## Background

We run and repair our own assembly lines. Their press-in and lifting stations use air cylinders that stop only at their ends. We want a servo electric linear actuator, of the rod type, that stops anywhere in its stroke and runs from the station's cabinet. Our own fitters will maintain it.

## Goals

- Stroke of 300 mm.
- 1.2 kN in push and in pull, at 60 mm/s.
- Lift 120 kg with the rod upright, reaching full speed within 0.25 s.
- Return to a taught position within ±0.05 mm.
- Hold the lifted load wherever it stands when the supply is cut.
- Greasing without dismantling. Drive parts that wear can be changed on site with hand tools within an hour.

## Constraints

- Volume: 500 a year.
- Length, retracted, from the machine's mounting plate to the load's seat: 600 mm at most.
- Cross-section, cables apart: within 110 mm wide and 160 mm high.
- Mass: 7 kg at most, so that one fitter can place it.
- The machine's plate has six M5 threads, in two columns 82 mm apart, three to a column at 67 mm pitch. It is the only support.
- The load is attached by an M8 stud. The station's own guide takes side loads.
- End positions are sensed by the drop-in cylinder switches that we stock, 2.9 mm wide, for 4 mm C-slots.
- The cabinet supplies 36 V DC for a drive and 24 V DC for control.
- Dry indoor halls with dust and small loose parts: IP40.
- Cost to build: 600 euros at most, without the cabinet's drive.

The designer's answer:

## What the lift asks of the motor

The rated thrust is 1,200 N. The lift asks more: 120 kg and the rod weigh 1,190 N, and I estimate 70 N for seals and rings and 80 N for a 0.2 s start. That makes 1,340 N.

A 5 mm lead at 60 mm/s turns at 720 rpm. At 85 % efficiency, 1,200 N takes 1,200 × 0.005 / (2π × 0.85) = 1.12 N m, and 1,400 N takes 1.31 N m. A NEMA 23 closed-loop stepper with 2.3 N m holding torque should give that at 36 V and 5 A. If it stalls, the rod sees 2.3 × 2π × 0.85 / 0.005 = 2.46 kN. I size the structure for this.

## Keeping under 600 mm

| Choice | Taken | Alternative | Why it loses |
|---|---|---|---|
| Motor position | above the barrel: 540 mm | in line | 489 mm ahead of the motor's face, about 40 for a coupling and 132.5 of motor make about 660 mm |
| Screw | ball, 16 x 5 | sliding, Tr16 x 4 | at 35 % efficiency it takes 2.2 N m, at 900 rpm |
| Lead | 5 mm | 10 mm | 2.25 N m, nearly the holding torque |
| Motor | closed-loop stepper, 1:1 | 200 W servo, 0.64 N m | needs a 2:1 reduction and costs more |
| Transfer | toothed belt | two equal gears | 65 mm pitch diameter each, as wide as the case |

## A belt that fits 65 mm centres

Two 26-tooth pulleys and a 260 mm belt of 5 mm pitch give (260 − 130) / 2 = 65 mm exactly. This leaves 10 mm between motor and bearing block, where a wedge sets the tension. The motor slides 1.5 mm either way; its screws pull on two steel nut bars that slide with it.

The belt pulls 1.12 / 0.0207 = 54 N at rated thrust. At 35 N a span the slack side keeps 8 N, and the motor's shaft carries 70 N, 20 mm from its face. With 20 teeth the pull would be 71 N and the slack side would go loose.

## Where the thrust goes

Two opposed angular contact bearings, 12 x 28 x 8, hold the screw in the bearing block. In pull they bear on a shoulder in the block. In push they bear on a retainer with four M4 screws: 2,457 / 4 / 8.78 mm² = 70 MPa at stall.

Block, motor plate, belt housing and rear flange pass the force to the machine. The rod's axis lies between the two lower rows of M5 screws. In pull, the lower two of the four M4 case screws carry most: 2,457 × 102.5 / 136 / 2 = 926 N each, or 105 MPa.

## A rod that swallows its screw

The screw's free end runs in a small bearing with a 21.9 mm acetal sleeve, which slides inside the rod. Drawn tube with a 22.2 mm bore clears it, so the rod is 30 mm outside. Its weakest section, the neck behind the piston thread, has 133 mm²: 18 MPa at stall.

The barrel follows from the train inside it: 300 stroke, 2 × 5 spare, 30 nut, 49 piston and 4 buffer make 393 mm. With 8 mm for block spigot and rear buffer and 4 mm for the cap's spigot, it is 405 mm.

## Stopping the nut from turning

Two acetal keys in the piston run in keyways of the barrel. At rated thrust each carries 1,120 / (2 × 21) = 27 N, about 1 MPa. Their play of 0.4 mm in all lets the nut turn about 1° on reversal, which moves the rod 0.015 mm.

## Holding the load

A ball screw runs back under load. 1,190 N drives it with at most 1,190 × 0.005 / (2π) = 0.95 N m. The motor's spring-applied brake holds 2 N m and closes when its 24 V is cut.

## Pieces and how they are made

At 500 a year, moulds and casting dies have few parts to pay for them. The parts are cut from bar, tube, profile and sheet. The barrel's profile takes about 500 × 1.36 = 680 kg a year, saw waste apart.

| Piece | Material | Process | What it asks of the shape |
|---|---|---|---|
| Rear flange, belt housing, motor plate | 6061-T6 | milled, anodised | flat faces, rounded inner corners |
| Bearing block, front cap | 6061-T6 | milled and turned, anodised | round seats on one axis |
| Barrel | 6063-T6 | sawn from profile, ends milled, anodised | one section: bore, keyways, slots |
| Piston, pulleys | 6061-T6 | turned, then milled | thread reliefs, open grooves |
| Rod | C45 tube | turned, ground, chromed | plain outside |
| Rod tip | stainless 303 | turned, flats milled | relief behind the thread |
| Retainer, spacers | C45 | turned; spacers ground | parallel faces |
| Nut bars | S235 | sawn, tapped | flat bar section |
| Sleeve, wear rings | acetal | turned, slit | spring open to fit |
| Guide keys | acetal | milled | round ends |
| Buffers | NBR | cut from sheet | plain rings |

Bought: motor with encoder and brake, C7 ball screw and nut, bearings, seals, wiper, bronze bush, belt, magnet band, grease nipple, vent plug, lock nut, keys, cable plugs and fasteners.

## Cables that stay still

All cables leave the motor's left side, and none moves with the rod. Power (four 20 AWG cores) and encoder share one outlet; the brake has its own.

## Assembly, grease and belt

Bearings, seals and retainer go into the block. Piston, tip bearing, sleeve, rod and keys go onto the screw, which then passes through the bearings and takes its lock nut. Barrel and cap follow from the front; motor plate, motor, pulleys and belt, housing and flange close the rear.

For greasing, the rod goes home and the vent plug under the barrel comes out. A nipple in the piston stands behind the hole and feeds the nut.

For a new belt, the load is propped and unhooked, and four M4 screws are undone from the front. The flange stays on the machine while the actuator is drawn forward. The pulleys have one flange each, on opposite sides of the belt, so the belt comes off with the screw's pulley.

## Check against the brief

| Target | Verdict |
|---|---|
| 300 mm stroke | met, with 5 mm spare at each end |
| 1.2 kN at 60 mm/s | to be tested: 1.12 N m at 720 rpm, 1.19 with seals and rings |
| 120 kg lift, 0.25 s start | to be tested: 1,340 N against an estimated 1,400 N |
| ±0.05 mm | to be tested; key play takes 0.015 mm on reversal, and the play of nut and belt and the home switch's scatter have still to be added |
| Load held without supply | missed: 2 N m against 0.95, but only while the belt is whole |
| Greasing | met: one plug |
| Repair within an hour | to be tested: belt, screw with nut, and bearings each timed with hand tools |
| 600 mm retracted | met: 540 mm |
| 110 x 160 mm | met: 94 x 145 mm |
| 7 kg | estimated 6.2 kg, to be weighed |
| M5 pattern, M8 stud | met: six 5.5 mm holes, 82 mm apart at 67 mm pitch; M8 thread 16 mm deep |
| Switches | slots met: 3.2 mm mouths for 2.9 mm switches, two on top; switching at home, where the magnet stands under the end of the motor's brake, to be tested |
| 36 V and 24 V | met; the drive feeds the encoder with 5 V |
| IP40 | to be tested |
| 500 a year | met: no moulds; the barrel's profile needs an extrusion die |
| 600 euros | not costed; the stepper, C7 screw, plain bush and profile barrel serve it, but parts and machining must be priced before release |

Two points stay open:

- The lift has only 4 % in hand, on estimates, and the stepper sets the speed limit. If it gives less than 1.25 N m at 720 rpm, a stronger motor is needed.
- Above about 1.5 kN the belt's slack side goes loose; more tension would load the motor's shaft further. A stall pulls 111 N: either the belt is shown not to jump teeth then, or it is set tighter, on a shaft that can bear it.

A trade-off I accept: the rubber buffers are crash stops, not a homing reference.

One I don't accept: the brake acts through the belt, so a broken belt drops the load. Before release, the spring-applied brake must act on the ball screw itself, and close when the belt breaks as well as when the supply is cut. The 600 mm limit leaves 60 mm for it behind the screw's pulley. Four things have to be worked out: its seat on the screw, what senses the break (the motor's encoder doesn't see the screw), how far the load falls before the brake closes, and how a fitter changes the belt past it. The model doesn't have this yet: its brake is still on the motor and holds the load through the belt.

design.py (build123d, millimetres) builds the pieces and their assembly, and ends with product, the parts list, where each made piece names the folder of its shop programs. Its other words: bodies: what moves as one, the first standing still; joins: how the copies of a body hold; joints: a tree, each at 0 in the pose drawn; flexible: thin and springy; stops: copies that meet at the end of a range; couples: gears, screws, belts and cables; cables: drawn only; order: each copy with the way it comes from, and how far; show: about six seconds of the product at work; stands: false if it is held, hung or bolted down; mounted: what a wall, door or bench holds; in_place: wound, tied or threaded where it sits; carries: the load of its use; yearly: how many are made in a year; spec: the ratings, loads, sizes and flows of such a product; drives: what moves each axis; tools: tool points with their payload; unit: two parts of one bought reducer or screw. Part 1 of 2:

FILE: design.py
"""Folded electric cylinder, size 53, 300 mm stroke.

A closed-loop stepper with brake turns a 16 x 5 ball screw through a 1:1 toothed belt; the keyed piston on the nut pushes the rod.
Each piece is built along its own z, which points forward to the rod end; its y is up.
A station (..._AT) is a distance forward of the motor plate's front face.
"""
import math

from build123d import *


# Axis
STROKE = 300
SPARE = 5  # travel left before each buffer
ROD_OUT = 11
AXIS_Z = 38
CENTRES = 65  # rod axis to motor axis
THRUST = 1200  # N, the rated load
DRIVE_FORCE, DRIVE_PEAK, SPEED = 1400, 2000, 60  # N that the motor gives up to that speed, N from rest, and mm/s

# Threads and holes
PITCH = {4: 0.7, 6: 1.0, 8: 1.25}  # ISO coarse
CLEAR = {4: 4.5, 5: 5.5, 6: 6.6}  # ISO 273 medium
HEAD_BORE = 11  # counterbore for M6
FINE = 1.5  # pitch of the nut, rod and tip threads
RELIEF, RELIEF_OVER, RELIEF_UNDER = 3, 0.5, 2.25  # a thread relief: long, over a female and under a male thread
LEAD_IN = 0.5
EDGE = 0.3
DRILL_POINT = 118
SET_SCREW_L, LOCK_SCREW_L = 5, 4  # M4
DOWEL_D, DOWEL_L, DOWEL_IN, DOWEL_X = 4, 10, 6, 14
DOWEL_PILOT, DOWEL_GRIP, DOWEL_PLAY = 3.8, 0.02, 0.03

# Rear flange, belt housing and motor plate
CASE_W, CASE_H, CASE_R = 65, 145, 4
CASE_MID = CASE_H / 2 - AXIS_Z
CASE_SCREW_X, CASE_SCREW_Y = 56, 136
CASE_SCREW_L = 45
FLANGE_W, FLANGE_T, FLANGE_R = 94, 7, 1
MOUNT_X, MOUNT_Y = 82, 67
HOUSING_L = 35
ROOM_W, ROOM_H, ROOM_R = 54, 124, 10
PLATE_T = 9
NOTCH_R, NOTCH_DEPTH = 5, 4.5
RACK_D, RACK_DEPTH, RACK_Y = 2, 2, 77.5  # holes that the plate hangs by in the anodising bath
NEST_DEPTH, NEST_PLAY = 1.5, 0.2  # pocket that takes the bearing block
PLATE_BORE, PLATE_HEAD_DEPTH = 30, 4.5
TENSION = 3  # the motor's travel in its slots
PILOT_SLOT, PILOT_SLOT_DEPTH, HUB_SLOT, MOTOR_SLOT = 38.3, 2, 26, 4.8
BAR_W, BAR_L, BAR_T = 9.525, 55, 4  # steel nut bars, each for two of the motor's screws
BAR_POCKET_W, BAR_POCKET_L, BAR_POCKET_R, BAR_POCKET_DEPTH = 10, 62, 2.5, 4.2

# Barrel
BARREL_W, BARREL_R, BARREL_L = 52, 6.5, 405
BORE = 40  # H11, as the cylinder profile is drawn
TIE_SQUARE = 38  # ISO 15552, size 40
TIE_THREAD_L = 20
FLUTE_X, FLUTE_W, FLUTE_DEPTH, FLUTE_R = 17.3, 3, 1.4, 1
SLOT_X, SLOT_W = 8.5, 3.2
SLOT_D, SLOT_DEPTH = 4.3, 4.8  # 4 mm C-slot for drop-in cylinder switches, 2.9 wide, which go in from above
KEYWAY_W, KEYWAY_TO = 6.3, 22.6
PROFILE_R = 0.4
PLUG_D, PLUG_L, PLUG_VENT = 6, 5, 2.5  # the barrel breathes through this plug; at home the piston's grease nipple stands behind it
PLUG_AF, PLUG_HEAD_T = 8, 3  # its head seats on the barrel's underside, and keeps its tip short of the bore

# Bearing block and front cap
CAP_W, CAP_R, CAP_L = 53, 7, 25
SPIGOT_D, SPIGOT_L = 39.9, 4
BOSS_D, BOSS_L = 40, 4
CAP_HEAD_DEPTH, CAP_SCREW_L = 7, 35
BUSH_D, BUSH_L, BUSH_PLAY, BUSH_GRIP = 34, 20, 0.04, 0.07  # ISO 3547 wrapped bush
CAP_THROAT = 31
WIPER_LIP_D = 34
WIPER_D, WIPER_W, WIPER_WALL, WIPER_GRIP = 38, 5, 2.5, 1.2  # groove for a 30 x 38 x 5 wiper
BLOCK_SHOWS = 36
BLOCK_L = BLOCK_SHOWS + NEST_DEPTH
BLOCK_SCREW_L = 55
RECESS_D, RECESS_DEPTH = 45, 10
THROAT = 18  # of block and retainer, round the spacers

# Fixed end of the screw
THRUST_BEARING = (12, 28, 8)  # 7001
JOURNAL_D, SEAT_D, BEARING_W = THRUST_BEARING
RETAINER_D, RETAINER_T, RETAINER_NOSE = 44, 5, 2
RETAINER_GAP = 0.5  # under its flange, so that the nose clamps the outer rings at any width of the pair
RETAINER_NOSE_D, RETAINER_CIRCLE = 27.9, 36
RETAINER_SCREW_L, RETAINER_THREAD_L = 12, 9
SPACER_D, SPACER_BORE, SPACER_L = 16, 12.1, 11  # one on each side of the pair, ground for a seal's lip
SEAL_D, SEAL_W, SEAL_DEPTH = 24, 4, 4.5  # radial shaft seal 16 x 24 x 4, and its seat
SEAL_WALL, SEAL_LIP_GRIP, SEAL_SEAT_GRIP = 1.2, 0.6, 0.2
LOCK_AF, LOCK_D, LOCK_L, LOCK_PITCH = 19, 23, 8, 1.0
PAD_D, PAD_T = 3.2, 1  # brass pads under the lock nut's set screws
SEAT_DEPTH = RECESS_DEPTH - RETAINER_GAP + RETAINER_NOSE + 2 * BEARING_W

# Ball screw 1605 and its free end
SCREW_D, LEAD, TRACK_R, TRACK_CIRCLE, BODY_L = 16, 5, 1.7, 16.4, 382
PULLEY_SEAT_D, LOCK_THREAD_L, COLLAR_L = 10, 11, 6
TRACK_TURNS = math.ceil((BODY_L - COLLAR_L + TRACK_R) / LEAD)  # the track runs out at the free end, where the nut is run on
TIP_BEARING = (8, 16, 5)  # 688
ABUTMENT_D, ABUTMENT_L, END_L = 10, 2.5, 8
CLIP_D, CLIP_T = 6, 0.7  # DIN 6799
SLEEVE_D, SLEEVE_L, SLEEVE_LIP, SLEEVE_LIP_D, SLEEVE_GRIP = 21.9, 8.5, 2, 14, 0.08
SLEEVE_SEAT_W, BARB_D, BARB_RAMP = 5.1, 15.4, 1  # it snaps over the bearing, barb first, once the clip is on
SLEEVE_GAP = 2  # slit, so that it opens by hand; the rod's bore then keeps it shut
NUT_D, NUT_L, NUT_NOSE_D, NUT_NOSE_L, NUT_BORE = 32.5, 30, 26, 12, 16.6
NUT_HOOK_D, NUT_HOOK_DEPTH, NUT_HOOK_Z = 4, 3, 25  # blind holes for a hook spanner
BALL_D, CIRCUITS, BALLS, BALLS_Z, TRACK_START = 3.175, 3, 12, 8, 30  # balls a circuit; degrees at which the track begins

# Piston and rod
PISTON_D, PISTON_L, PISTON_BORE = 39, 49, 17.5
WEB_FROM, WEB_TO, PISTON_PILOT_L = 17, 20, 6  # the room between the nut's nose and the web carries grease along the screw
PISTON_AF, FLATS_Z, FLATS_L = 36, 21.5, 21  # for a 36 mm spanner
NIPPLE_D, NIPPLE_L, NIPPLE_GRIP, NIPPLE_Z = 4, 4, 0.04, 14.5  # in the lower flat
NIPPLE_HEAD_D, NIPPLE_HEAD_T, NIPPLE_WAY = 5.5, 1, 1.5
RING_D, RING_BORE, RING_W, RING_GAP, RING_Z = 39.9, 37, 8, 2, (2, 33)
RING_PLAY = 0.2
MAGNET_D, MAGNET_BORE, MAGNET_W, MAGNET_Z, MAGNET_GAP = 38.6, 33, 4, 43, 0.5  # well forward, so that a home switch is clamped clear of the motor
KEY_W, KEY_L, KEY_H, KEY_FLOOR, KEY_Z = 6, 18, 6.2, 16, 22
KEY_PLAY = 0.05
NUT_LOCK_Z, ROD_LOCK_Z, PISTON_LOCK_TURN = 6, 28, 45  # set screws
BRASS_TIP_D, BRASS_TIP_L = 2.5, 1  # they bear on the threads with brass
ROD_D = 30
ROD_L, ROD_PLAY = 381, 0.06  # as ground; its chrome brings it to f7
ROD_BORE, ROD_THREAD_D, ROD_THREAD_L = 22.225, 28, 21  # bore of the drawn tube; the thread is stronger than the tube's neck
ROD_PILOT_L, ROD_TAP_L = 4, 32  # for the tip
TIP_L, TIP_AF, TIP_THREAD = 9, 27, 8
TIP_TURN = 35  # where its flats come to stand
TIP_THREAD_DEPTH = 16
TIP_PILOT_D, TIP_PILOT_L, TIP_SHANK_D, TIP_SHANK_L, TIP_PLAY = 25, 3, 24, 30, 0.05
FRONT_BUFFER_D, FRONT_BUFFER_T, BUFFER_GRIP = 38, 4, 1
REAR_BUFFER_D, REAR_BUFFER_BORE, REAR_BUFFER_T, REAR_BUFFER_IN = 32, 22, 6, 2  # both buffers are of 90 Shore A, and give a fifth at stall

# Belt stage, HTD 5M
# The belt pulls 54 N at the rated load. Set to 35 N a span, it puts 70 N on the motor's shaft, 20 mm from its face.
TEETH, BELT_PITCH, BELT_W, BELT_BACK = 26, 5, 15, 1.7
PITCH_R = TEETH * BELT_PITCH / (2 * math.pi)
PULLEY_R = PITCH_R - 0.57
GROOVE_R, GROOVE_DEPTH, TOOTH_TIP_R = 1.65, 2.2, 0.45  # the HTD groove as one arc with two tip radii
BELT_TOOTH_R, BELT_TOOTH_H = 1.5, 2.05
HUB_D, HUB_L, HUB_SCREW_Z, TEETH_W = 24, 8, 4.5, 18
RIM_D, RIM_T = 45, 1.5  # one flange each, on opposite sides of the belt, so that it slides on and off
PULLEY_L = HUB_L + RIM_T + TEETH_W
PULLEY_GAP = 1.5  # to the lock nut
KEYS = {8: (2, 1.2, 1), 10: (3, 1.8, 1.4)}  # DIN 6885 A, by shaft: wide, sunk in the shaft, deep in the hub
DRIVE_KEY_L, DRIVE_KEY_Z = 20, 12  # its middle from the shaft's end

# Motor: NEMA 23 face
MOTOR_W, MOTOR_HOLES, MOTOR_HOLE_D, MOTOR_FLANGE_T, MOTOR_FLANGE_R = 57, 47.14, 5, 5, 4
MOTOR_FLAT, MOTOR_CORE_D = 32, 58
MOTOR_SCREW_L = 16
PILOT_D, PILOT_L = 38.1, 1.6
SHAFT_D, SHAFT_L = 8, 30  # keyed, and stepped down from the rotor's shaft
MOTOR_L, BRAKE_L = 97.5, 35
FLUTE_BLEND, SEAM_AT, SEAM_W, SEAM_DEPTH = 1.5, 87, 0.5, 0.3
STATOR_AT, STATOR_L, REAR_BELL_L = 13, 51, 13
STATOR_D, MOTOR_ROOM, STATOR_BORE, POLES, POLE_W, ROTOR_D = 54, 48, 30, 8, 5, 29.5
COIL_T, COIL_H, COIL_FROM = 4, 6, 16.5  # a pole's winding
MOTOR_BEARING = (10, 26, 8)  # 6000
ROTOR_SHAFT_D = MOTOR_BEARING[0]
BEARING_BALLS = 10
DISC_D, DISC_Z, BOARD_D, BOARD_T, BOARD_Z = 26, 5, 44, 1.6, 9  # encoder
BRAKE_D, BRAKE_DISC_D, BRAKE_DISC_T, BRAKE_DISC_Z = 44, 34, 3, 6
COVER_W, COVER_FLAT, COVER_CORE_D, COVER_R = 54, 24, 56, 0.8
COVER_WALL = 3
CHANNEL_XY, CHANNEL_D, LUG_T, LUG_SCREW_D, LUG_SCREW_H = (15.2, 24.6), 5.6, 5, 4.6, 1.8
DOME_D, DOME_H, DOME_Z = 15, 2, 8
MAIN_HOOD, MAIN_HOOD_AT = (25, 19, 10), 87.5  # high, long, proud
BRAKE_HOOD, BRAKE_HOOD_Z = (20, 15, 9), 22
HOOD_BEVEL, HOOD_SCREW_Z, HOOD_SCREW_IN = 4, 5, 3.2
POWER_D, ENCODER_D, BRAKE_CABLE_D = 5.5, 4.5, 3.5
LEAD_Y, LEAD_OUT = 3.5, 4  # cable mouths in the hoods

# Cable coil, tie and plugs
LOOP_X, LOOP_AT, LOOP_R, LOOP_TURN = -72, 8, 33, 55  # centre, radius, and degrees from the cross plane
BUNDLE_R, TIE_W, TIE_T = 5.8, 3.6, 1.1
STRANDS = (30, 150, 90)  # degrees round the bundle: power, encoder, brake
LOOP_Z = LOOP_R + BUNDLE_R + POWER_D / 2
TAIL_L, TAIL_DROP = 35, 4  # the tails beyond the tie
PLUGS_X, PLUGS_AT = -25, (-144, -101, -125)  # power, encoder, brake
TERMINAL_PITCH, TERMINAL_L, TERMINAL_H = 5.08, 18, 15
DSUB_W, DSUB_L, DSUB_H = 32, 36, 15

# Stations
FLANGE_AT = -PLATE_T - HOUSING_L - FLANGE_T
BARREL_AT = BLOCK_SHOWS
CAP_AT = BARREL_AT + BARREL_L
RETAINER_AT = RECESS_DEPTH - NEST_DEPTH - RETAINER_GAP - RETAINER_T
BEARINGS_AT = RETAINER_AT + RETAINER_T + RETAINER_NOSE
SHOULDER_AT = BEARINGS_AT + 2 * BEARING_W + SPACER_L
LOCK_AT = BEARINGS_AT - SPACER_L - LOCK_L
PULLEY_AT = LOCK_AT - PULLEY_GAP  # front face of the screw's pulley
SCREW_AT = PULLEY_AT - PULLEY_L
BELT_AT = PULLEY_AT - (RIM_T + TEETH_W) / 2
MOTOR_PULLEY_AT = PULLEY_AT + HUB_L  # on the step of the motor's shaft
TIP_BEARING_AT = SHOULDER_AT + BODY_L + ABUTMENT_L
REAR_BUFFER_AT = BARREL_AT + SPIGOT_L - REAR_BUFFER_IN
NUT_AT = REAR_BUFFER_AT + REAR_BUFFER_T + SPARE + ROD_OUT
PISTON_AT = NUT_AT + NUT_L
PLUG_Z = PISTON_AT - ROD_OUT + NIPPLE_Z - BARREL_AT
ROD_AT = PISTON_AT + WEB_TO
TIP_AT = ROD_AT + ROD_L
WIPER_Z = CAP_L + BOSS_L - WIPER_WALL - WIPER_W
REAR_BELL_AT = STATOR_AT + STATOR_L
ENCODER_AT = REAR_BELL_AT + REAR_BELL_L
BRAKE_AT = MOTOR_L


# Hole patterns
def corners(width, height, mid=0):
    return [(x * width / 2, mid + y * height / 2) for x, y in ((1, 1), (-1, 1), (-1, -1), (1, -1))]


TIES = corners(TIE_SQUARE, TIE_SQUARE)
CASE_SCREWS = corners(CASE_SCREW_X, CASE_SCREW_Y, CASE_MID)
MOTOR_SCREWS = corners(MOTOR_HOLES, MOTOR_HOLES, CENTRES)
MOUNTS = [(x * MOUNT_X / 2, CASE_MID + y * MOUNT_Y) for x in (1, -1) for y in (x, 0, -x)]
FRONT_DOWELS = [(DOWEL_X, CASE_MID + y * CASE_SCREW_Y / 2) for y in (1, -1)]
REAR_DOWELS = [(-x, y) for x, y in FRONT_DOWELS]
RETAINER_SCREWS = [(x * RETAINER_CIRCLE / 2, y * RETAINER_CIRCLE / 2) for x, y in ((1, 0), (0, 1), (-1, 0), (0, -1))]
RACK_HOLES = [((0, CASE_H - AXIS_Z), (0, -1)), ((CASE_W / 2, RACK_Y), (-1, 0)), ((-CASE_W / 2, RACK_Y), (1, 0))]  # place, way in
CHANNELS = corners(2 * CHANNEL_XY[0], 2 * CHANNEL_XY[1]) + corners(2 * CHANNEL_XY[1], 2 * CHANNEL_XY[0])
NUT_BARS = [(x * MOTOR_HOLES / 2, CENTRES) for x in (1, -1)]
BAR_HOLES = [(0, y * MOTOR_HOLES / 2) for y in (1, -1)]
HUB_SCREWS = [(angle, HUB_SCREW_Z) for angle in (0, 90)]  # degrees and z; the first bears on the key
GROOVE_SCREWS = [(360 * k / TEETH, PULLEY_L - TEETH_W / 2) for k in (0, 7)]  # the motor pulley's, behind the plate where a key reaches them
LOCK_SCREWS = (45, 135)
UP = (Align.CENTER, Align.CENTER, Align.MIN)


def half_section(*points):
    """The face that a round piece is revolved from, through (diameter, z) points."""
    with BuildSketch(Plane.XZ) as sketch:
        Polygon(*[(d / 2, z) for d, z in points], align=None)
    return sketch.sketch


def point_of(d):
    """Length of a drill's point."""
    return d / 2 / math.tan(math.radians(DRILL_POINT / 2))


def drilled(d, depth):
    """Cutter for a blind drilled hole, down from z = 0."""
    with BuildPart() as cutter:
        revolve(half_section((0, 0), (d, 0), (d, -depth), (0, -depth - point_of(d))), Axis.Z)
    return cutter.part


def stepped(d, depth, pilot, pilot_depth):
    """Cutter for a blind tapped or reamed hole with a chamfered mouth, down from z = 0."""
    with BuildPart() as cutter:
        revolve(half_section((0, 0), (d + 2 * EDGE, 0), (d, -EDGE), (d, -depth), (pilot, -depth), (pilot, -pilot_depth),
                             (0, -pilot_depth - point_of(pilot))), Axis.Z)
    return cutter.part


def tapped(d, depth):
    return stepped(d, depth, round(d - PITCH[d] + 0.01, 1), depth + 3 * PITCH[d])


def reamed(d, depth):
    return stepped(d, depth, DOWEL_PILOT, depth + 1)


def rims(part, z, *diameters):
    """The circular edges of those diameters that lie at z."""
    return [e for e in part.edges().filter_by(GeomType.CIRCLE)
            if abs(e.arc_center.Z - z) < 1e-6 and abs(e.normal().Z) > 0.99 and any(abs(2 * e.radius - d) < 1e-6 for d in diameters)]


def end_edges(part, end):
    """The outer edges of the front (-1) or rear (0) face."""
    return part.faces().sort_by(Axis.Z)[end].outer_wire().edges()


def radial(angle, r, z):
    """A plane that faces outward at that angle about z."""
    way = Vector(math.cos(math.radians(angle)), math.sin(math.radians(angle)), 0)
    return Plane(way * r + Vector(0, 0, z), x_dir=(0, 0, 1), z_dir=way)


def key_seat(shaft, angle=0, end=0):
    """Where the key lies in a shaft of that diameter, which ends at z = end."""
    return radial(angle, shaft / 2 - KEYS[shaft][1], end + DRIVE_KEY_Z).location


# Made pieces

def make_rear_flange():
    with BuildPart() as flange:
        with BuildSketch():
            with Locations((0, CASE_MID)):
                RectangleRounded(FLANGE_W, CASE_H, FLANGE_R)
        extrude(amount=FLANGE_T)
        chamfer(end_edges(flange, 0) + end_edges(flange, -1), EDGE)
        with Locations(Plane.XY.offset(FLANGE_T)):
            with Locations(*MOUNTS):
                CounterSinkHole(CLEAR[5] / 2, CLEAR[5] / 2 + EDGE, counter_sink_angle=90)
            with Locations(*CASE_SCREWS):  # M4
                CounterSinkHole(4 / 2, 4 / 2 + EDGE, counter_sink_angle=90)
            with Locations(*REAR_DOWELS):
                CounterSinkHole((DOWEL_D + DOWEL_PLAY) / 2, DOWEL_D / 2 + EDGE, counter_sink_angle=90)
        chamfer(rims(flange, 0, CLEAR[5], 4, DOWEL_D + DOWEL_PLAY), EDGE)
    return flange.part


def make_belt_housing():
    dowel_hole = reamed(DOWEL_D - DOWEL_GRIP, DOWEL_IN + LEAD_IN)
    with BuildPart() as housing:
        with BuildSketch():
            with Locations((0, CASE_MID)):
                RectangleRounded(CASE_W, CASE_H, CASE_R)
                RectangleRounded(ROOM_W, ROOM_H, ROOM_R, mode=Mode.SUBTRACT)
            with Locations(*CASE_SCREWS):
                Circle(CLEAR[4] / 2, mode=Mode.SUBTRACT)
        extrude(amount=HOUSING_L)
        with Locations(*[Pos(x, y, HOUSING_L) for x, y in FRONT_DOWELS], *[Location((x, y, 0), (180, 0, 0)) for x, y in REAR_DOWELS]):
            add(dowel_hole, mode=Mode.SUBTRACT)
    return housing.part


def make_motor_plate():
    dowel_hole, rack_hole = reamed(DOWEL_D + DOWEL_PLAY, DOWEL_L - DOWEL_IN + LEAD_IN), drilled(RACK_D, RACK_DEPTH)
    with BuildPart() as plate:
        with BuildSketch():
            with Locations((0, CASE_MID)):
                RectangleRounded(CASE_W, CASE_H, CASE_R)
            Circle(PLATE_BORE / 2, mode=Mode.SUBTRACT)
            with Locations((0, CENTRES)):
                SlotCenterToCenter(TENSION, HUB_SLOT, rotation=90, mode=Mode.SUBTRACT)
            with Locations(*MOTOR_SCREWS):
                SlotCenterToCenter(TENSION, MOTOR_SLOT, rotation=90, mode=Mode.SUBTRACT)
            with Locations(*CASE_SCREWS):
                Circle(CLEAR[4] / 2, mode=Mode.SUBTRACT)
            with Locations(*TIES):
                Circle(CLEAR[6] / 2, mode=Mode.SUBTRACT)
        extrude(amount=PLATE_T)
        chamfer(end_edges(plate, -1), EDGE)
        with BuildSketch(Plane.XY.offset(PLATE_T)):  # open notches for the corner screws
            with Locations(*corners(CASE_SCREW_X + 4 * NOTCH_R, CASE_SCREW_Y + 4 * NOTCH_R, CASE_MID)):
                RectangleRounded(6 * NOTCH_R, 6 * NOTCH_R, NOTCH_R)
        extrude(amount=-NOTCH_DEPTH, mode=Mode.SUBTRACT)
        with BuildSketch(Plane.XY.offset(PLATE_T)):  # locates and clocks the bearing block
            RectangleRounded(CAP_W + NEST_PLAY, CAP_W + NEST_PLAY, CAP_R)
        extrude(amount=-NEST_DEPTH, mode=Mode.SUBTRACT)
        with BuildSketch(Plane.XY.offset(PLATE_T)):  # guides the motor's pilot
            with Locations((0, CENTRES)):
                SlotCenterToCenter(TENSION, PILOT_SLOT, rotation=90)
        extrude(amount=-PILOT_SLOT_DEPTH, mode=Mode.SUBTRACT)
        with BuildSketch():
            with Locations(*TIES):
                Circle(HEAD_BORE / 2)
        extrude(amount=PLATE_HEAD_DEPTH, mode=Mode.SUBTRACT)
        with BuildSketch():  # the nut bars slide here, and the housing's walls keep them in
            with Locations(*NUT_BARS):
                RectangleRounded(BAR_POCKET_W, BAR_POCKET_L, BAR_POCKET_R)
        extrude(amount=BAR_POCKET_DEPTH, mode=Mode.SUBTRACT)
        with Locations(*[Location((x, y, 0), (180, 0, 0)) for x, y in FRONT_DOWELS]):
            add(dowel_hole, mode=Mode.SUBTRACT)
        with Locations(*[Plane((*at, PLATE_T / 2), z_dir=(-way[0], -way[1], 0)) for at, way in RACK_HOLES]):
            add(rack_hole, mode=Mode.SUBTRACT)
    return plate.part


def make_nut_bar():
    with BuildPart() as bar:
        Box(BAR_W, BAR_L, BAR_T, align=UP)
        with Locations(*BAR_HOLES):  # M4
            Hole(4 / 2)
    return bar.part


def make_bearing_block():
    screw_hole = tapped(4, RETAINER_THREAD_L)
    top = BLOCK_L + SPIGOT_L
    with BuildPart() as block:
        with BuildSketch():
            RectangleRounded(CAP_W, CAP_W, CAP_R)
            with Locations(*TIES):
                Circle(CLEAR[6] / 2, mode=Mode.SUBTRACT)
        extrude(amount=BLOCK_L)
        chamfer(end_edges(block, 0) + end_edges(block, -1), EDGE)
        with Locations((0, 0, BLOCK_L)):
            Cylinder(SPIGOT_D / 2, SPIGOT_L, align=UP)
        revolve(half_section((0, 0), (RECESS_D, 0), (RECESS_D, RECESS_DEPTH), (SEAT_D, RECESS_DEPTH), (SEAT_D, SEAT_DEPTH),
                             (SEAL_D, SEAT_DEPTH), (SEAL_D, SEAT_DEPTH + SEAL_DEPTH), (THROAT, SEAT_DEPTH + SEAL_DEPTH),
                             (THROAT, top - REAR_BUFFER_IN), (REAR_BUFFER_D, top - REAR_BUFFER_IN),
                             (REAR_BUFFER_D, top), (0, top)), Axis.Z, mode=Mode.SUBTRACT)
        chamfer(rims(block, top, SPIGOT_D) + rims(block, RECESS_DEPTH, SEAT_D) + rims(block, SEAT_DEPTH, SEAL_D), LEAD_IN)
        chamfer(rims(block, top, REAR_BUFFER_D), EDGE)
        with Locations(*[Location((x, y, RECESS_DEPTH), (180, 0, 0)) for x, y in RETAINER_SCREWS]):
            add(screw_hole, mode=Mode.SUBTRACT)
    return block.part


def barrel_section():
    """The extruded profile, without its four screw channels."""
    face = BARREL_W / 2
    with BuildSketch() as section:
        RectangleRounded(BARREL_W, BARREL_W, BARREL_R)
        with PolarLocations(0, 4):
            with Locations((FLUTE_X, face), (-FLUTE_X, face)):
                Polygon((-FLUTE_W / 2, 0), (0, -FLUTE_DEPTH), (FLUTE_W / 2, 0), align=None, mode=Mode.SUBTRACT)
        fillet([v for v in section.vertices() if min(abs(v.X), abs(v.Y)) < FLUTE_X + FLUTE_W / 2 + 0.01], FLUTE_R)
        with Locations((SLOT_X, face), (-SLOT_X, face)):
            Rectangle(SLOT_W, SLOT_DEPTH, mode=Mode.SUBTRACT)
            with Locations((0, SLOT_D / 2 - SLOT_DEPTH)):
                Circle(SLOT_D / 2, mode=Mode.SUBTRACT)
        fillet([v for v in section.vertices() if abs(abs(abs(v.X) - SLOT_X) - SLOT_W / 2) < 0.01], PROFILE_R)
        Circle(BORE / 2, mode=Mode.SUBTRACT)
        RectangleRounded(2 * KEYWAY_TO, KEYWAY_W, PROFILE_R, mode=Mode.SUBTRACT)
    return section.sketch


def make_barrel():
    with BuildPart() as barrel:
        extrude(barrel_section(), amount=BARREL_L)
        with Locations(*TIES):
            Cylinder((6 - PITCH[6]) / 2, BARREL_L, align=UP, mode=Mode.SUBTRACT)
        with Locations(Plane.XY, Location((0, 0, BARREL_L), (180, 0, 0))):
            Cone(BORE / 2 + LEAD_IN, BORE / 2 - LEAD_IN, 2 * LEAD_IN, align=UP, mode=Mode.SUBTRACT)
            with Locations(*TIES):  # M6
                Cylinder(6 / 2, TIE_THREAD_L, align=UP, mode=Mode.SUBTRACT)
        with Locations(radial(270, BORE / 2 - 1, PLUG_Z)):
            Cylinder(PLUG_D / 2, BARREL_W / 2, align=UP, mode=Mode.SUBTRACT)
    return barrel.part


def make_front_cap():
    top = CAP_L + BOSS_L
    with BuildPart() as cap:
        with BuildSketch():
            RectangleRounded(CAP_W, CAP_W, CAP_R)
        extrude(amount=CAP_L)
        chamfer(end_edges(cap, 0) + end_edges(cap, -1), EDGE)
        with Locations(*[(x, y, CAP_L) for x, y in TIES]):
            CounterBoreHole(CLEAR[6] / 2, HEAD_BORE / 2, CAP_HEAD_DEPTH)
        chamfer(rims(cap, CAP_L, HEAD_BORE), EDGE)
        with Locations((0, 0, CAP_L)):
            Cylinder(BOSS_D / 2, BOSS_L, align=UP)
        with Locations((0, 0, -SPIGOT_L)):
            Cylinder(SPIGOT_D / 2, SPIGOT_L, align=UP)
        revolve(half_section((0, -SPIGOT_L), (BUSH_D, -SPIGOT_L), (BUSH_D, BUSH_L - SPIGOT_L), (CAP_THROAT, BUSH_L - SPIGOT_L),
                             (CAP_THROAT, WIPER_Z), (WIPER_D, WIPER_Z), (WIPER_D, WIPER_Z + WIPER_W), (WIPER_LIP_D, WIPER_Z + WIPER_W),
                             (WIPER_LIP_D, top), (0, top)), Axis.Z, mode=Mode.SUBTRACT)
        chamfer(rims(cap, -SPIGOT_L, SPIGOT_D, BUSH_D) + rims(cap, top, BOSS_D, WIPER_LIP_D), LEAD_IN)
    return cap.part


def make_bearing_retainer():
    top = RETAINER_T + RETAINER_NOSE
    with BuildPart() as retainer:
        Cylinder(RETAINER_D / 2, RETAINER_T, align=UP)
        Cylinder(RETAINER_NOSE_D / 2, top, align=UP)
        with Locations((0, 0, top)):
            CounterBoreHole(THROAT / 2, SEAL_D / 2, SEAL_DEPTH)
        chamfer(rims(retainer, top, RETAINER_NOSE_D, SEAL_D) + rims(retainer, RETAINER_T, RETAINER_D), EDGE)
        with Locations(*RETAINER_SCREWS):
            Hole(CLEAR[4] / 2)
    return retainer.part


def make_spacer():
    with BuildPart() as spacer:
        Cylinder(SPACER_D / 2, SPACER_L, align=UP)
        Hole(SPACER_BORE / 2)
        chamfer(rims(spacer, SPACER_L, SPACER_D), LEAD_IN)
        chamfer(rims(spacer, SPACER_L, SPACER_BORE), EDGE)
    return spacer.part


def make_tip_sleeve():
    seat, barb = TIP_BEARING[1] - SLEEVE_GRIP, SLEEVE_LIP + SLEEVE_SEAT_W
    with BuildPart() as sleeve:
        revolve(half_section((SLEEVE_LIP_D, 0), (SLEEVE_D, 0), (SLEEVE_D, SLEEVE_L), (BARB_D + 2 * LEAD_IN, SLEEVE_L), (BARB_D, SLEEVE_L - BARB_RAMP),
                             (BARB_D, barb), (seat, barb), (seat, SLEEVE_LIP), (SLEEVE_LIP_D, SLEEVE_LIP)), Axis.Z)
        chamfer(rims(sleeve, 0, SLEEVE_D) + rims(sleeve, SLEEVE_L, SLEEVE_D), LEAD_IN)
        Box(SLEEVE_GAP, SLEEVE_D, SLEEVE_L, align=(Align.CENTER, Align.MAX, Align.MIN), mode=Mode.SUBTRACT)
    return sleeve.part


def make_piston():
    pilot = PISTON_L - PISTON_PILOT_L
    with BuildPart() as piston:
        Cylinder(PISTON_D / 2, PISTON_L, align=UP)
        revolve(half_section((0, 0), (NUT_NOSE_D, 0), (NUT_NOSE_D, NUT_NOSE_L),  # M26 x 1.5 for the ball nut
                             (NUT_NOSE_D + RELIEF_OVER, NUT_NOSE_L), (NUT_NOSE_D + RELIEF_OVER, WEB_FROM), (PISTON_BORE, WEB_FROM),
                             (PISTON_BORE, WEB_TO), (ROD_THREAD_D + RELIEF_OVER, WEB_TO), (ROD_THREAD_D + RELIEF_OVER, WEB_TO + RELIEF),
                             (ROD_THREAD_D, WEB_TO + RELIEF), (ROD_THREAD_D, pilot),  # M28 x 1.5 for the rod
                             (ROD_D, pilot), (ROD_D, PISTON_L), (0, PISTON_L)), Axis.Z, mode=Mode.SUBTRACT)
        chamfer(rims(piston, 0, PISTON_D, NUT_NOSE_D) + rims(piston, PISTON_L, PISTON_D, ROD_D), LEAD_IN)
        for floor, start, width in [(RING_BORE, z, RING_W + RING_PLAY) for z in RING_Z] + [(MAGNET_BORE, MAGNET_Z, MAGNET_W + RING_PLAY)]:
            with BuildSketch(Plane.XY.offset(start)):
                Circle(PISTON_D)
                Circle(floor / 2, mode=Mode.SUBTRACT)
            extrude(amount=width, mode=Mode.SUBTRACT)
        with BuildSketch(radial(0, KEY_FLOOR, KEY_Z), radial(180, KEY_FLOOR, KEY_Z)):
            SlotOverall(KEY_L, KEY_W)
        extrude(amount=KEY_H, mode=Mode.SUBTRACT)
        with Locations(radial(90, PISTON_AF / 2, FLATS_Z), radial(270, PISTON_AF / 2, FLATS_Z)):
            Box(FLATS_L, PISTON_D, PISTON_D, align=UP, mode=Mode.SUBTRACT)
        with Locations(radial(270, PISTON_AF / 2, NIPPLE_Z)):
            CounterSinkHole(NIPPLE_D / 2, NIPPLE_D / 2 + EDGE, depth=PISTON_AF / 4, counter_sink_angle=90)
        with Locations(*[radial(PISTON_LOCK_TURN, PISTON_BORE / 2, z) for z in (NUT_LOCK_Z, ROD_LOCK_Z)]):  # M4
            Cylinder(4 / 2, PISTON_D / 2, align=UP, mode=Mode.SUBTRACT)
    return piston.part


def split_ring(outer, bore, width, gap):
    with BuildPart() as ring:
        with BuildSketch():
            Circle(outer / 2)
            Circle(bore / 2, mode=Mode.SUBTRACT)
            with Locations((0, -outer / 2)):
                Rectangle(gap, outer / 2, mode=Mode.SUBTRACT)
        extrude(amount=width)
    return ring.part


def make_wear_ring():
    return split_ring(RING_D, RING_BORE, RING_W, RING_GAP)


def make_guide_key():
    with BuildPart() as key:
        with BuildSketch():
            SlotOverall(KEY_L - KEY_PLAY, KEY_W - KEY_PLAY)
        extrude(amount=KEY_H)
        chamfer(end_edges(key, 0), EDGE)
    return key.part


def make_rod():
    d, root, mouth = ROD_D - ROD_PLAY, ROD_THREAD_D - RELIEF_UNDER, ROD_L - ROD_PILOT_L
    floor = ROD_L - ROD_TAP_L
    with BuildPart() as rod:
        revolve(half_section((ROD_BORE, 0), (ROD_THREAD_D, 0), (ROD_THREAD_D, ROD_THREAD_L),  # M28 x 1.5
                             (root, ROD_THREAD_L), (root, ROD_THREAD_L + RELIEF), (d, ROD_THREAD_L + RELIEF), (d, ROD_L),
                             (TIP_PILOT_D, ROD_L), (TIP_PILOT_D, mouth), (TIP_SHANK_D, mouth), (TIP_SHANK_D, floor),  # M24 x 1.5
                             (TIP_SHANK_D + RELIEF_OVER, floor), (TIP_SHANK_D + RELIEF_OVER, floor - RELIEF), (ROD_BORE, floor - RELIEF)), Axis.Z)
        chamfer(rims(rod, 0, ROD_THREAD_D), 2 * LEAD_IN)
        chamfer(rims(rod, 0, ROD_BORE) + rims(rod, ROD_L, TIP_PILOT_D) + rims(rod, ROD_THREAD_L + RELIEF, d), LEAD_IN)
        chamfer(rims(rod, ROD_L, d), EDGE)
    return rod.part


def make_rod_tip():
    d, pilot, root = ROD_D - ROD_PLAY, TIP_PILOT_D - TIP_PLAY, TIP_SHANK_D - RELIEF_UNDER
    load_hole = tapped(TIP_THREAD, TIP_THREAD_DEPTH)
    with BuildPart() as tip:
        revolve(half_section((0, -TIP_SHANK_L), (TIP_SHANK_D, -TIP_SHANK_L), (TIP_SHANK_D, -TIP_PILOT_L - RELIEF),  # M24 x 1.5
                             (root, -TIP_PILOT_L - RELIEF), (root, -TIP_PILOT_L), (pilot, -TIP_PILOT_L), (pilot, 0), (d, 0),
                             (d, TIP_L), (0, TIP_L)), Axis.Z)
        chamfer(rims(tip, -TIP_SHANK_L, TIP_SHANK_D), 2 * LEAD_IN)
        chamfer(rims(tip, TIP_L, d) + rims(tip, 0, d) + rims(tip, -TIP_PILOT_L, pilot), EDGE)
        with Locations(radial(0, TIP_AF / 2, TIP_L / 2), radial(180, TIP_AF / 2, TIP_L / 2)):  # for a 27 mm spanner
            Box(TIP_L, ROD_D, ROD_D, align=UP, mode=Mode.SUBTRACT)
        with Locations((0, 0, TIP_L)):
            add(load_hole, mode=Mode.SUBTRACT)
    return tip.part


def pulley(bore, screws):
    key_w, _, key_depth = KEYS[bore]
    with BuildPart() as wheel:
        with BuildSketch(Plane.XY.offset(HUB_L + RIM_T)):
            Circle(PULLEY_R)
            with PolarLocations(PULLEY_R, TEETH):
                SlotOverall(2 * GROOVE_DEPTH, 2 * GROOVE_R, mode=Mode.SUBTRACT)
        extrude(amount=TEETH_W)
        fillet([e for e in wheel.edges().filter_by(Axis.Z) if math.hypot(e.center().X, e.center().Y) > PULLEY_R - 0.01], TOOTH_TIP_R)
        Cylinder(HUB_D / 2, HUB_L, align=UP)
        with Locations((0, 0, HUB_L)):
            Cylinder(RIM_D / 2, RIM_T, align=UP)
        Hole(bore / 2)
        chamfer(rims(wheel, 0, HUB_D, bore) + rims(wheel, PULLEY_L, bore), EDGE)
        chamfer(rims(wheel, HUB_L + RIM_T, RIM_D), LEAD_IN)
        revolve(half_section((2 * (PULLEY_R - LEAD_IN), PULLEY_L), (2 * (PULLEY_R + LEAD_IN), PULLEY_L),  # lead-in for the belt
                             (2 * (PULLEY_R + LEAD_IN), PULLEY_L - 2 * LEAD_IN)), Axis.Z, mode=Mode.SUBTRACT)
        Box(bore / 2 + key_depth, key_w, PULLEY_L, align=(Align.MIN, Align.CENTER, Align.MIN), mode=Mode.SUBTRACT)
        with Locations(*[radial(angle, 0, z) for angle, z in screws]):  # M4
            Cylinder(4 / 2, HUB_D, align=UP, mode=Mode.SUBTRACT)
    return wheel.part


def make_motor_pulley():
    return pulley(SHAFT_D, GROOVE_SCREWS)


def make_screw_pulley():
    return pulley(PULLEY_SEAT_D, HUB_SCREWS)


def washer(outer, bore, thickness):
    with BuildPart() as ring:
        Cylinder(outer / 2, thickness, align=UP)
        Hole(bore / 2)
    return ring.part


def make_front_buffer():
    return washer(FRONT_BUFFER_D, ROD_D - BUFFER_GRIP, FRONT_BUFFER_T)


def make_rear_buffer():
    return washer(REAR_BUFFER_D + BUFFER_GRIP, REAR_BUFFER_BORE, REAR_BUFFER_T)


# Bought pieces

def make_cap_screw(d, length):
    """ISO 4762."""
    head, key = {4: (7, 3), 6: (10, 5)}[d]
    with BuildPart() as screw:
        Cylinder(head / 2, d, align=UP)
        with Locations((0, 0, -length)):
            Cylinder(d / 2, length, align=UP)
        chamfer(rims(screw, d, head) + rims(screw, -length, d), d / 10)
        with BuildSketch(Plane.XY.offset(d)):
            RegularPolygon(key / 2, 6, major_radius=False)
        extrude(amount=-0.55 * d, mode=Mode.SUBTRACT)
    return screw.part


def make_set_screw(length):
    """ISO 4026 M4."""
    with BuildPart() as screw:
        with Locations((0, 0, -length)):
            Cylinder(2, length, align=UP)
        chamfer(rims(screw, -length, 4), 0.45)
        with BuildSketch():
            RegularPolygon(1, 6, major_radius=False)
        extrude(amount=-0.4 * length, mode=Mode.SUBTRACT)
    return screw.part


def make_piston_screw():
    """M4 set screw with a brass tip."""
    body = make_set_screw(SET_SCREW_L - BRASS_TIP_L)
    with BuildPart() as screw:
        add(body)
        with Locations((0, 0, -SET_SCREW_L)):
            Cylinder(BRASS_TIP_D / 2, BRASS_TIP_L, align=UP)
    return screw.part


def make_grease_nipple():
    """Its ball and spring are left out"""
    shank, funnel = NIPPLE_D + NIPPLE_GRIP, NIPPLE_WAY + 2 * NIPPLE_HEAD_T
    with BuildPart() as nipple:
        revolve(half_section((NIPPLE_WAY, -NIPPLE_L), (shank, -NIPPLE_L), (shank, 0), (NIPPLE_HEAD_D, 0), (NIPPLE_HEAD_D, NIPPLE_HEAD_T),
                             (funnel, NIPPLE_HEAD_T), (NIPPLE_WAY, 0)), Axis.Z)
        chamfer(rims(nipple, -NIPPLE_L, shank), EDGE)
    return nipple.part


def make_shaft_seal():
    """Its back lies on z = 0; its steel case and its spring are left out"""
    outside, wall = SEAL_D + SEAL_SEAT_GRIP, 2 * SEAL_WALL
    with BuildPart() as seal:
        revolve(half_section((SPACER_D + SEAL_WALL, 0), (outside, 0), (outside, SEAL_W), (outside - wall, SEAL_W), (outside - wall, SEAL_WALL),
                             (SPACER_D + wall, SEAL_WALL), (SPACER_D + wall, SEAL_W - LEAD_IN), (SPACER_D + SEAL_WALL, SEAL_W - LEAD_IN),
                             (SPACER_D - SEAL_LIP_GRIP, SEAL_W - SEAL_WALL)), Axis.Z)
        chamfer(rims(seal, 0, outside), EDGE)
    return seal.part


def make_dowel():
    """ISO 2338."""
    with BuildPart() as pin:
        Cylinder(DOWEL_D / 2, DOWEL_L, align=UP)
        chamfer(pin.edges().filter_by(GeomType.CIRCLE), 0.4)
    return pin.part


def make_grease_plug():
    """Its sintered filter is left out"""
    with BuildPart() as plug:
        with Locations((0, 0, -PLUG_L)):
            Cylinder(PLUG_D / 2, PLUG_L, align=UP)
        chamfer(rims(plug, -PLUG_L, PLUG_D), LEAD_IN)
        with BuildSketch():
            RegularPolygon(PLUG_AF / 2, 6, major_radius=False)
        extrude(amount=PLUG_HEAD_T)
        Hole(PLUG_VENT / 2)
    return plug.part


def make_outer_ring(bore, outside, width):
    """An angular contact bearing's low shoulder is drawn as high as the other"""
    middle, ball = (bore + outside) / 4, 0.29 * (outside - bore)
    with BuildPart() as ring:
        Cylinder(outside / 2, width, align=UP)
        Hole(middle + 0.3 * ball)
        chamfer(rims(ring, 0, outside) + rims(ring, width, outside), EDGE)
        with Locations((0, 0, width / 2)):
            Torus(middle, ball / 2 + 0.05, mode=Mode.SUBTRACT)
    return ring.part


def make_inner_ring(bore, outside, width):
    """The balls are drawn fast to it, without their cage"""
    middle, ball = (bore + outside) / 4, 0.29 * (outside - bore)
    with BuildPart() as ring:
        Cylinder(middle - 0.3 * ball, width, align=UP)
        Hole(bore / 2)
        with Locations((0, 0, width / 2)):
            with PolarLocations(middle, BEARING_BALLS):
                Sphere(ball / 2, rotation=(0, 0, 180))
    return ring.part


def make_ball_screw():
    """From the pulley end: key seat, M12 x 1, bearing journal, ball track, tip journal."""
    thread, shoulder, bearing = PULLEY_L, SHOULDER_AT - SCREW_AT, TIP_BEARING_AT - SCREW_AT
    end_d, groove, key = TIP_BEARING[0], bearing + TIP_BEARING[2], make_drive_key()
    with BuildPart() as track:
        with BuildLine() as turn:
            Helix(LEAD, LEAD, TRACK_CIRCLE / 2)
        with BuildSketch(Plane.XZ):
            with Locations((TRACK_CIRCLE / 2, 0)):
                Circle(TRACK_R)
        sweep(path=turn.line, is_frenet=True)
    with BuildPart() as screw:
        revolve(half_section((0, 0), (PULLEY_SEAT_D, 0), (PULLEY_SEAT_D, thread), (JOURNAL_D, thread), (JOURNAL_D, shoulder),
                             (SCREW_D, shoulder), (SCREW_D, bearing - ABUTMENT_L), (ABUTMENT_D, bearing - ABUTMENT_L), (ABUTMENT_D, bearing),
                             (end_d, bearing), (end_d, groove), (CLIP_D, groove), (CLIP_D, groove + CLIP_T + 0.05),
                             (end_d, groove + CLIP_T + 0.05), (end_d, bearing + END_L), (0, bearing + END_L)), Axis.Z)
        chamfer(rims(screw, 0, PULLEY_SEAT_D) + rims(screw, bearing + END_L, end_d) + rims(screw, thread, JOURNAL_D), LEAD_IN)
        with Locations(key_seat(PULLEY_SEAT_D)):
            add(key, mode=Mode.SUBTRACT)
        with Locations(*[Location((0, 0, shoulder + COLLAR_L + k * LEAD), (0, 0, TRACK_START)) for k in range(TRACK_TURNS)]):
            add(track.part, mode=Mode.SUBTRACT)
    return screw.part


def make_ball_nut():
    """Without wipers, so that grease enters at its nose. Its balls lie in the screw's track, and are drawn fast to the nut"""
    balls = [BALLS_Z + LEAD * k / BALLS for k in range(CIRCUITS * BALLS)]
    with BuildPart() as nut:
        Cylinder(NUT_D / 2, NUT_L, align=UP)
        Cylinder(NUT_NOSE_D / 2, NUT_L + NUT_NOSE_L, align=UP)  # M26 x 1.5
        Hole(NUT_BORE / 2)
        chamfer(rims(nut, 0, NUT_D), LEAD_IN)
        chamfer(rims(nut, NUT_L + NUT_NOSE_L, NUT_NOSE_D), 2 * LEAD_IN)
        with Locations(*[radial(angle, NUT_D / 2, NUT_HOOK_Z) for angle in (90, 270)]):
            Hole(NUT_HOOK_D / 2, NUT_HOOK_DEPTH)
        with Locations(*[radial(TRACK_START + 360 * (NUT_AT - SHOULDER_AT - COLLAR_L + z) / LEAD, TRACK_CIRCLE / 2, z) for z in balls]):
            Sphere(BALL_D / 2)
        with BuildSketch(*[radial(90 + 360 * k / CIRCUITS, NUT_D / 2 - 1, BALLS_Z + (k + 0.5) * LEAD) for k in range(CIRCUITS)]):  # ball returns
            SlotOverall(12, 6, rotation=45)
        extrude(amount=2, mode=Mode.SUBTRACT)
    return nut.part


def make_lock_nut():
    with BuildPart() as nut:
        with BuildSketch():
            Rectangle(LOCK_AF, LOCK_AF)
            Circle(LOCK_D / 2, mode=Mode.INTERSECT)
        extrude(amount=LOCK_L)
        Hole(JOURNAL_D / 2)
        with Locations(*[radial(angle, 0, LOCK_L / 2) for angle in LOCK_SCREWS]):
            Cylinder(4 / 2, LOCK_D, align=UP, mode=Mode.SUBTRACT)
    return nut.part


def make_lock_pad():
    with BuildPart() as pad:
        Cylinder(PAD_D / 2, PAD_T, align=UP)
    return pad.part


def parallel_key(shaft):
    with BuildPart() as key:
        with BuildSketch():
            SlotOverall(DRIVE_KEY_L, KEYS[shaft][0])
        extrude(amount=KEYS[shaft][0])
    return key.part


def make_drive_key():
    return parallel_key(PULLEY_SEAT_D)


def make_motor_key():
    return parallel_key(SHAFT_D)


def make_clip():
    """DIN 6799, open toward -y."""
    with BuildPart() as clip:
        with BuildSketch():
            Circle(CLIP_D)
            Circle(CLIP_D / 2, mode=Mode.SUBTRACT)
            Polygon((-2.6, 0), (-2.6, -2), (-3.6, -CLIP_D), (3.6, -CLIP_D), (2.6, -2), (2.6, 0), align=None, mode=Mode.SUBTRACT)
        extrude(amount=CLIP_T)
    return clip.part


def make_rod_bush():
    with BuildPart() as bush:
        Cylinder((BUSH_D + BUSH_GRIP) / 2, BUSH_L, align=UP)
        Hole((ROD_D + BUSH_PLAY) / 2)
        chamfer(bush.edges().filter_by(GeomType.CIRCLE), LEAD_IN)
    return bush.part


def make_magnet_ring():
    return split_ring(MAGNET_D, MAGNET_BORE, MAGNET_W, MAGNET_GAP)


def make_wiper():
    lip, reach = ROD_D - WIPER_GRIP, WIPER_W + WIPER_WALL + 0.7
    with BuildPart() as wiper:
        revolve(half_section((CAP_THROAT, 0), (WIPER_D, 0), (WIPER_D, WIPER_W), (WIPER_LIP_D - 0.2, WIPER_W), (WIPER_LIP_D - 0.2, WIPER_W + WIPER_WALL),
                             (CAP_THROAT + 1, reach), (lip, reach), (lip, reach - 1), (CAP_THROAT, WIPER_W)), Axis.Z)
    return wiper.part


def make_belt():
    """Round the screw's pulley at the origin and the motor's above it."""
    span = round(CENTRES / BELT_PITCH)
    wrap = [Location((0, y), 360 * k / TEETH + turn) * Pos(PULLEY_R, 0) for y, turn in ((CENTRES, 0), (0, 180)) for k in range(TEETH // 2 + 1)]
    straight = [Pos(x * PULLEY_R, k * BELT_PITCH) for x in (1, -1) for k in range(1, span)]
    with BuildPart() as belt:
        with BuildSketch():
            with Locations(*wrap, *straight):
                SlotOverall(2 * BELT_TOOTH_H, 2 * BELT_TOOTH_R)
            with Locations((0, CENTRES / 2)):
                SlotCenterToCenter(CENTRES, 2 * (PULLEY_R + BELT_BACK), rotation=90, mode=Mode.INTERSECT)
        extrude(amount=BELT_W / 2, both=True)
        with BuildSketch():
            with Locations((0, CENTRES / 2)):
                SlotCenterToCenter(CENTRES, 2 * (PULLEY_R + BELT_BACK), rotation=90)
                SlotCenterToCenter(CENTRES, 2 * PULLEY_R, rotation=90, mode=Mode.SUBTRACT)
        extrude(amount=BELT_W / 2, both=True)
    return belt.part


def fluted(width, flat, core, blend=0):
    """The motor's outline: four flats on a round core, so that the corners clear the screws."""
    with BuildSketch() as section:
        Circle(core / 2)
        Rectangle(width, width, mode=Mode.INTERSECT)
        RectangleRounded(width, flat, 1.5)
        RectangleRounded(flat, width, 1.5)
        if blend:
            fillet([v for v in section.vertices() if abs(math.hypot(v.X, v.Y) - core / 2) < 0.01], blend)
    return section.sketch

def make_motor_housing():
    """Flange, fluted body and encoder room."""
    outline, neck = (fluted(MOTOR_W - less, MOTOR_FLAT - less, MOTOR_CORE_D - less, FLUTE_BLEND) for less in (0, 2 * SEAM_DEPTH))
    mouth = ROTOR_SHAFT_D + 6
    with BuildPart() as housing:
        with BuildSketch():
            RectangleRounded(MOTOR_W, MOTOR_W, MOTOR_FLANGE_R)
            with Locations(*corners(MOTOR_HOLES, MOTOR_HOLES)):
                Circle(MOTOR_HOLE_D / 2, mode=Mode.SUBTRACT)
        extrude(amount=MOTOR_FLANGE_T)
        extrude(outline, amount=MOTOR_L)
        with BuildSketch(Plane.XY.offset(SEAM_AT)):  # seam of the end cap
            Circle(MOTOR_W)
            add(neck, mode=Mode.SUBTRACT)
        extrude(amount=SEAM_W, mode=Mode.SUBTRACT)
        with Locations((0, 0, -PILOT_L)):
            Cylinder(PILOT_D / 2, PILOT_L, align=UP)
        revolve(half_section((0, -PILOT_L), (mouth, -PILOT_L), (mouth, 0), (MOTOR_BEARING[1], 0), (MOTOR_BEARING[1], MOTOR_BEARING[2]),
                             (STATOR_D, MOTOR_BEARING[2]), (STATOR_D, MOTOR_L), (0, MOTOR_L)), Axis.Z, mode=Mode.SUBTRACT)
        with Locations(radial(180, STATOR_D / 2 - 4, MAIN_HOOD_AT)):  # window to the hood
            Box(12, 14, MOTOR_W / 2, align=UP, mode=Mode.SUBTRACT)
    return housing.part


def make_motor_stator():
    """The laminated stack with its eight poles."""
    with BuildPart() as stator:
        with BuildSketch():
            Circle(STATOR_D / 2)
            Circle(MOTOR_ROOM / 2, mode=Mode.SUBTRACT)
            with PolarLocations((MOTOR_ROOM + STATOR_BORE) / 4, POLES):
                Rectangle((MOTOR_ROOM - STATOR_BORE) / 2 + 1, POLE_W)
            with PolarLocations(STATOR_BORE / 2, POLES):
                Rectangle(2.5, 2 * POLE_W)
            Circle(STATOR_BORE / 2, mode=Mode.SUBTRACT)
        extrude(amount=STATOR_L)
    return stator.part


def make_motor_coil():
    """The windings of all poles, and the ring of wire that links them into two phases."""
    with BuildPart() as coil:
        with BuildSketch(*[radial(360 * k / POLES, COIL_FROM, STATOR_L / 2) for k in range(POLES)]):
            RectangleRounded(STATOR_L + 2 * COIL_T, POLE_W + 2 * COIL_T, COIL_T)
            Rectangle(STATOR_L, POLE_W, mode=Mode.SUBTRACT)
        extrude(amount=COIL_H)
        with BuildSketch(Plane.XY.offset(STATOR_L + COIL_T / 4)):
            Circle(COIL_FROM + COIL_H - 1)
            Circle(COIL_FROM + COIL_H / 2, mode=Mode.SUBTRACT)
        extrude(amount=COIL_T / 2)
    return coil.part


def make_motor_rear_bell():
    with BuildPart() as bell:
        Cylinder(STATOR_D / 2, REAR_BELL_L, align=UP)
        Cylinder(MOTOR_ROOM / 2, REAR_BELL_L - MOTOR_BEARING[2] + 1, align=UP, mode=Mode.SUBTRACT)
        Hole(MOTOR_BEARING[1] / 2)
        with Locations((-MOTOR_ROOM / 2 + 5, 0)):  # way for the phase leads
            Hole(3)
    return bell.part


def make_motor_rotor():
    """Shaft and two magnet stacks, without their teeth"""
    end, key = BRAKE_AT + BRAKE_DISC_Z + 2 * BRAKE_DISC_T, make_motor_key()
    with BuildPart() as rotor:
        revolve(half_section((0, -SHAFT_L), (SHAFT_D, -SHAFT_L), (SHAFT_D, MOTOR_PULLEY_AT), (ROTOR_SHAFT_D, MOTOR_PULLEY_AT),
                             (ROTOR_SHAFT_D, end), (0, end)), Axis.Z)
        chamfer(rims(rotor, -SHAFT_L, SHAFT_D), LEAD_IN)
        with Locations(key_seat(SHAFT_D, 180, -SHAFT_L)):
            add(key, mode=Mode.SUBTRACT)
        with Locations((0, 0, MOTOR_BEARING[2])):
            Cylinder(ROTOR_SHAFT_D / 2 + 1.5, ENCODER_AT - 2 * MOTOR_BEARING[2], align=UP)
        with Locations(*[(0, 0, STATOR_AT + STATOR_L * k / 4) for k in (1, 3)]):
            Cylinder(ROTOR_D / 2, STATOR_L / 2 - 2)
    return rotor.part


def make_encoder_board():
    """With its read head over the disc's rim and its line driver; it stands on three posts."""
    with BuildPart() as board:
        Cylinder(BOARD_D / 2, BOARD_T, align=UP)
        Hole(ROTOR_SHAFT_D / 2 + 2)
        with Locations((0, DISC_D / 2 - 1, -2.5)):
            Box(10, 7, 2.5, align=UP)
        with Locations((0, -DISC_D / 2, BOARD_T)):
            Box(10, 4, 1.5, align=UP)
        with Locations((0, 0, -BOARD_Z)):
            with PolarLocations(BOARD_D / 2 - 3, 3):
                Cylinder(2, BOARD_Z, align=UP)
    return board.part


def make_encoder_disc():
    with BuildPart() as disc:
        Cylinder(DISC_D / 2, 0.8, align=UP)
        with Locations((0, 0, -4)):
            Cylinder(ROTOR_SHAFT_D / 2 + 2, 4, align=UP)
        Hole(ROTOR_SHAFT_D / 2)
    return disc.part


def make_brake():
    """Friction plate, armature, springs and magnet body as one solid"""
    bore, gap_to = ROTOR_SHAFT_D + 4, BRAKE_DISC_Z + BRAKE_DISC_T + 0.1
    with BuildPart() as brake:
        revolve(half_section((bore, -3), (STATOR_D, -3), (STATOR_D, 0), (BRAKE_D, 0), (BRAKE_D, BRAKE_L - COVER_WALL - 1), (bore, BRAKE_L - COVER_WALL - 1),
                             (bore, gap_to), (BRAKE_DISC_D + 2, gap_to), (BRAKE_DISC_D + 2, BRAKE_DISC_Z - 0.1),
                             (bore, BRAKE_DISC_Z - 0.1)), Axis.Z)
    return brake.part


def make_brake_disc():
    return washer(BRAKE_DISC_D, ROTOR_SHAFT_D, BRAKE_DISC_T)


def make_brake_cover():
    dome = (DOME_D ** 2 / 4 + DOME_H ** 2) / (2 * DOME_H)
    with BuildPart() as cover:
        extrude(fluted(COVER_W, COVER_FLAT, COVER_CORE_D), amount=BRAKE_L)
        fillet(end_edges(cover, -1), COVER_R)
        with Locations(*CHANNELS):  # lugs, and the screw channels above them
            Cylinder(CHANNEL_D / 2 - 0.1, LUG_T, align=UP)
            with Locations((0, 0, LUG_T)):
                Cylinder(CHANNEL_D / 2, BRAKE_L, align=UP, mode=Mode.SUBTRACT)
                Cylinder(LUG_SCREW_D / 2, LUG_SCREW_H, align=UP)
        fillet(rims(cover, LUG_T + LUG_SCREW_H, LUG_SCREW_D), COVER_R)
        with BuildSketch(Plane.XY.offset(LUG_T + LUG_SCREW_H)):  # cross recesses
            with Locations(*CHANNELS):
                Rectangle(2.4, 0.6)
                Rectangle(0.6, 2.4)
        extrude(amount=-1, mode=Mode.SUBTRACT)
        with Locations(radial(90, COVER_W / 2 + DOME_H - dome, DOME_Z)):
            Sphere(dome, arc_size1=math.degrees(math.asin(1 - (DOME_H + 0.2) / dome)), align=None)
        Cylinder(MOTOR_ROOM / 2, BRAKE_L - COVER_WALL, align=UP, mode=Mode.SUBTRACT)
        with Locations(radial(180, MOTOR_ROOM / 2 - 4, BRAKE_HOOD_Z)):  # window to the hood
            Box(10, 10, MOTOR_W / 2, align=UP, mode=Mode.SUBTRACT)
    return cover.part


def hood_screws(high, long):
    return [(x, y, HOOD_SCREW_Z) for x, y in corners(long - 2 * HOOD_SCREW_IN, high - 2 * HOOD_SCREW_IN + 1)]


def make_hood_screw():
    """M2 pan head, drawn only as far as the motor's wall"""
    with BuildPart() as screw:
        Cylinder(2, 1.6, align=UP)
        fillet(rims(screw, 1.6, 4), 0.8)
        with Locations((0, 0, -HOOD_SCREW_Z)):
            Cylinder(1, HOOD_SCREW_Z, align=UP)
        with BuildSketch(Plane.XY.offset(1.6)):
            Rectangle(2, 0.5)
            Rectangle(0.5, 2)
        extrude(amount=-0.9, mode=Mode.SUBTRACT)
    return screw.part


def hood(high, long, proud, mouths):
    """A cable outlet: x runs along the motor and z outward; the cables leave toward -x."""
    with BuildPart() as outlet:
        Box(long, high, proud, align=UP)
        chamfer(end_edges(outlet, -1).filter_by(Axis.X), HOOD_BEVEL)
        chamfer(end_edges(outlet, -1).filter_by(Axis.Y), 1)
        Box(long - 5, high - 11, proud - 2, align=UP, mode=Mode.SUBTRACT)
        with Locations(*hood_screws(high, long)):
            Cylinder(2.3, proud, align=UP, mode=Mode.SUBTRACT)
            Hole(1)
        for y, d in mouths:
            with Locations(Location((0, y, LEAD_OUT), (0, -90, 0))):
                Cylinder(d / 2 + 0.1, long, align=UP, mode=Mode.SUBTRACT)
    return outlet.part


def make_main_hood():
    return hood(*MAIN_HOOD, [(LEAD_Y, POWER_D), (-LEAD_Y, ENCODER_D)])


def make_brake_hood():
    return hood(*BRAKE_HOOD, [(0, BRAKE_CABLE_D)])


def terminal_plug(poles, cable):
    with BuildPart() as plug:
        with Locations((0, TERMINAL_H / 2, 0)):
            Box(poles * TERMINAL_PITCH, TERMINAL_H, TERMINAL_L / 2, align=UP)
            Cylinder(cable / 2 + 0.1, TERMINAL_L / 3, align=UP, mode=Mode.SUBTRACT)
        with BuildSketch(Plane.XY.offset(TERMINAL_L / 2)):
            with Locations((0, TERMINAL_H / 3)):
                with GridLocations(TERMINAL_PITCH, 0, poles, 1):
                    Trapezoid(4.6, 6.5, 82)
                    Rectangle(1.4, 2.5, mode=Mode.SUBTRACT)
        extrude(amount=TERMINAL_L / 2)
    return plug.part


def make_power_plug():
    return terminal_plug(4, POWER_D)


def make_brake_plug():
    return terminal_plug(2, BRAKE_CABLE_D)


def make_encoder_plug():
    with BuildPart() as plug:
        with BuildSketch(Plane.XZ):
            Polygon((-6, 0), (6, 0), (DSUB_W / 2, DSUB_L / 2), (DSUB_W / 2, DSUB_L), (-DSUB_W / 2, DSUB_L), (-DSUB_W / 2, DSUB_L / 2), align=None)
        extrude(amount=-DSUB_H)
        with Locations((0, DSUB_H / 2, 0)):
            Cylinder(ENCODER_D / 2 + 0.1, DSUB_L / 3, align=UP, mode=Mode.SUBTRACT)
        with BuildSketch(Plane.XY.offset(DSUB_L)):
            with Locations((0, DSUB_H / 2)):
                Trapezoid(17, 8.4, 80)
                Trapezoid(15.6, 7.2, 80, mode=Mode.SUBTRACT)
                with GridLocations(25, 0, 2, 1):  # jack screws
                    Circle(1.4)
        extrude(amount=6)
    return plug.part


def make_cable_tie():
    inside = BUNDLE_R + POWER_D / 2
    with BuildPart() as tie:
        Cylinder(inside + TIE_T, TIE_W)
        with Locations((0, inside + 2, 0)):
            Box(5, 4.5, TIE_W + 2)
        Hole(inside)
    return tie.part
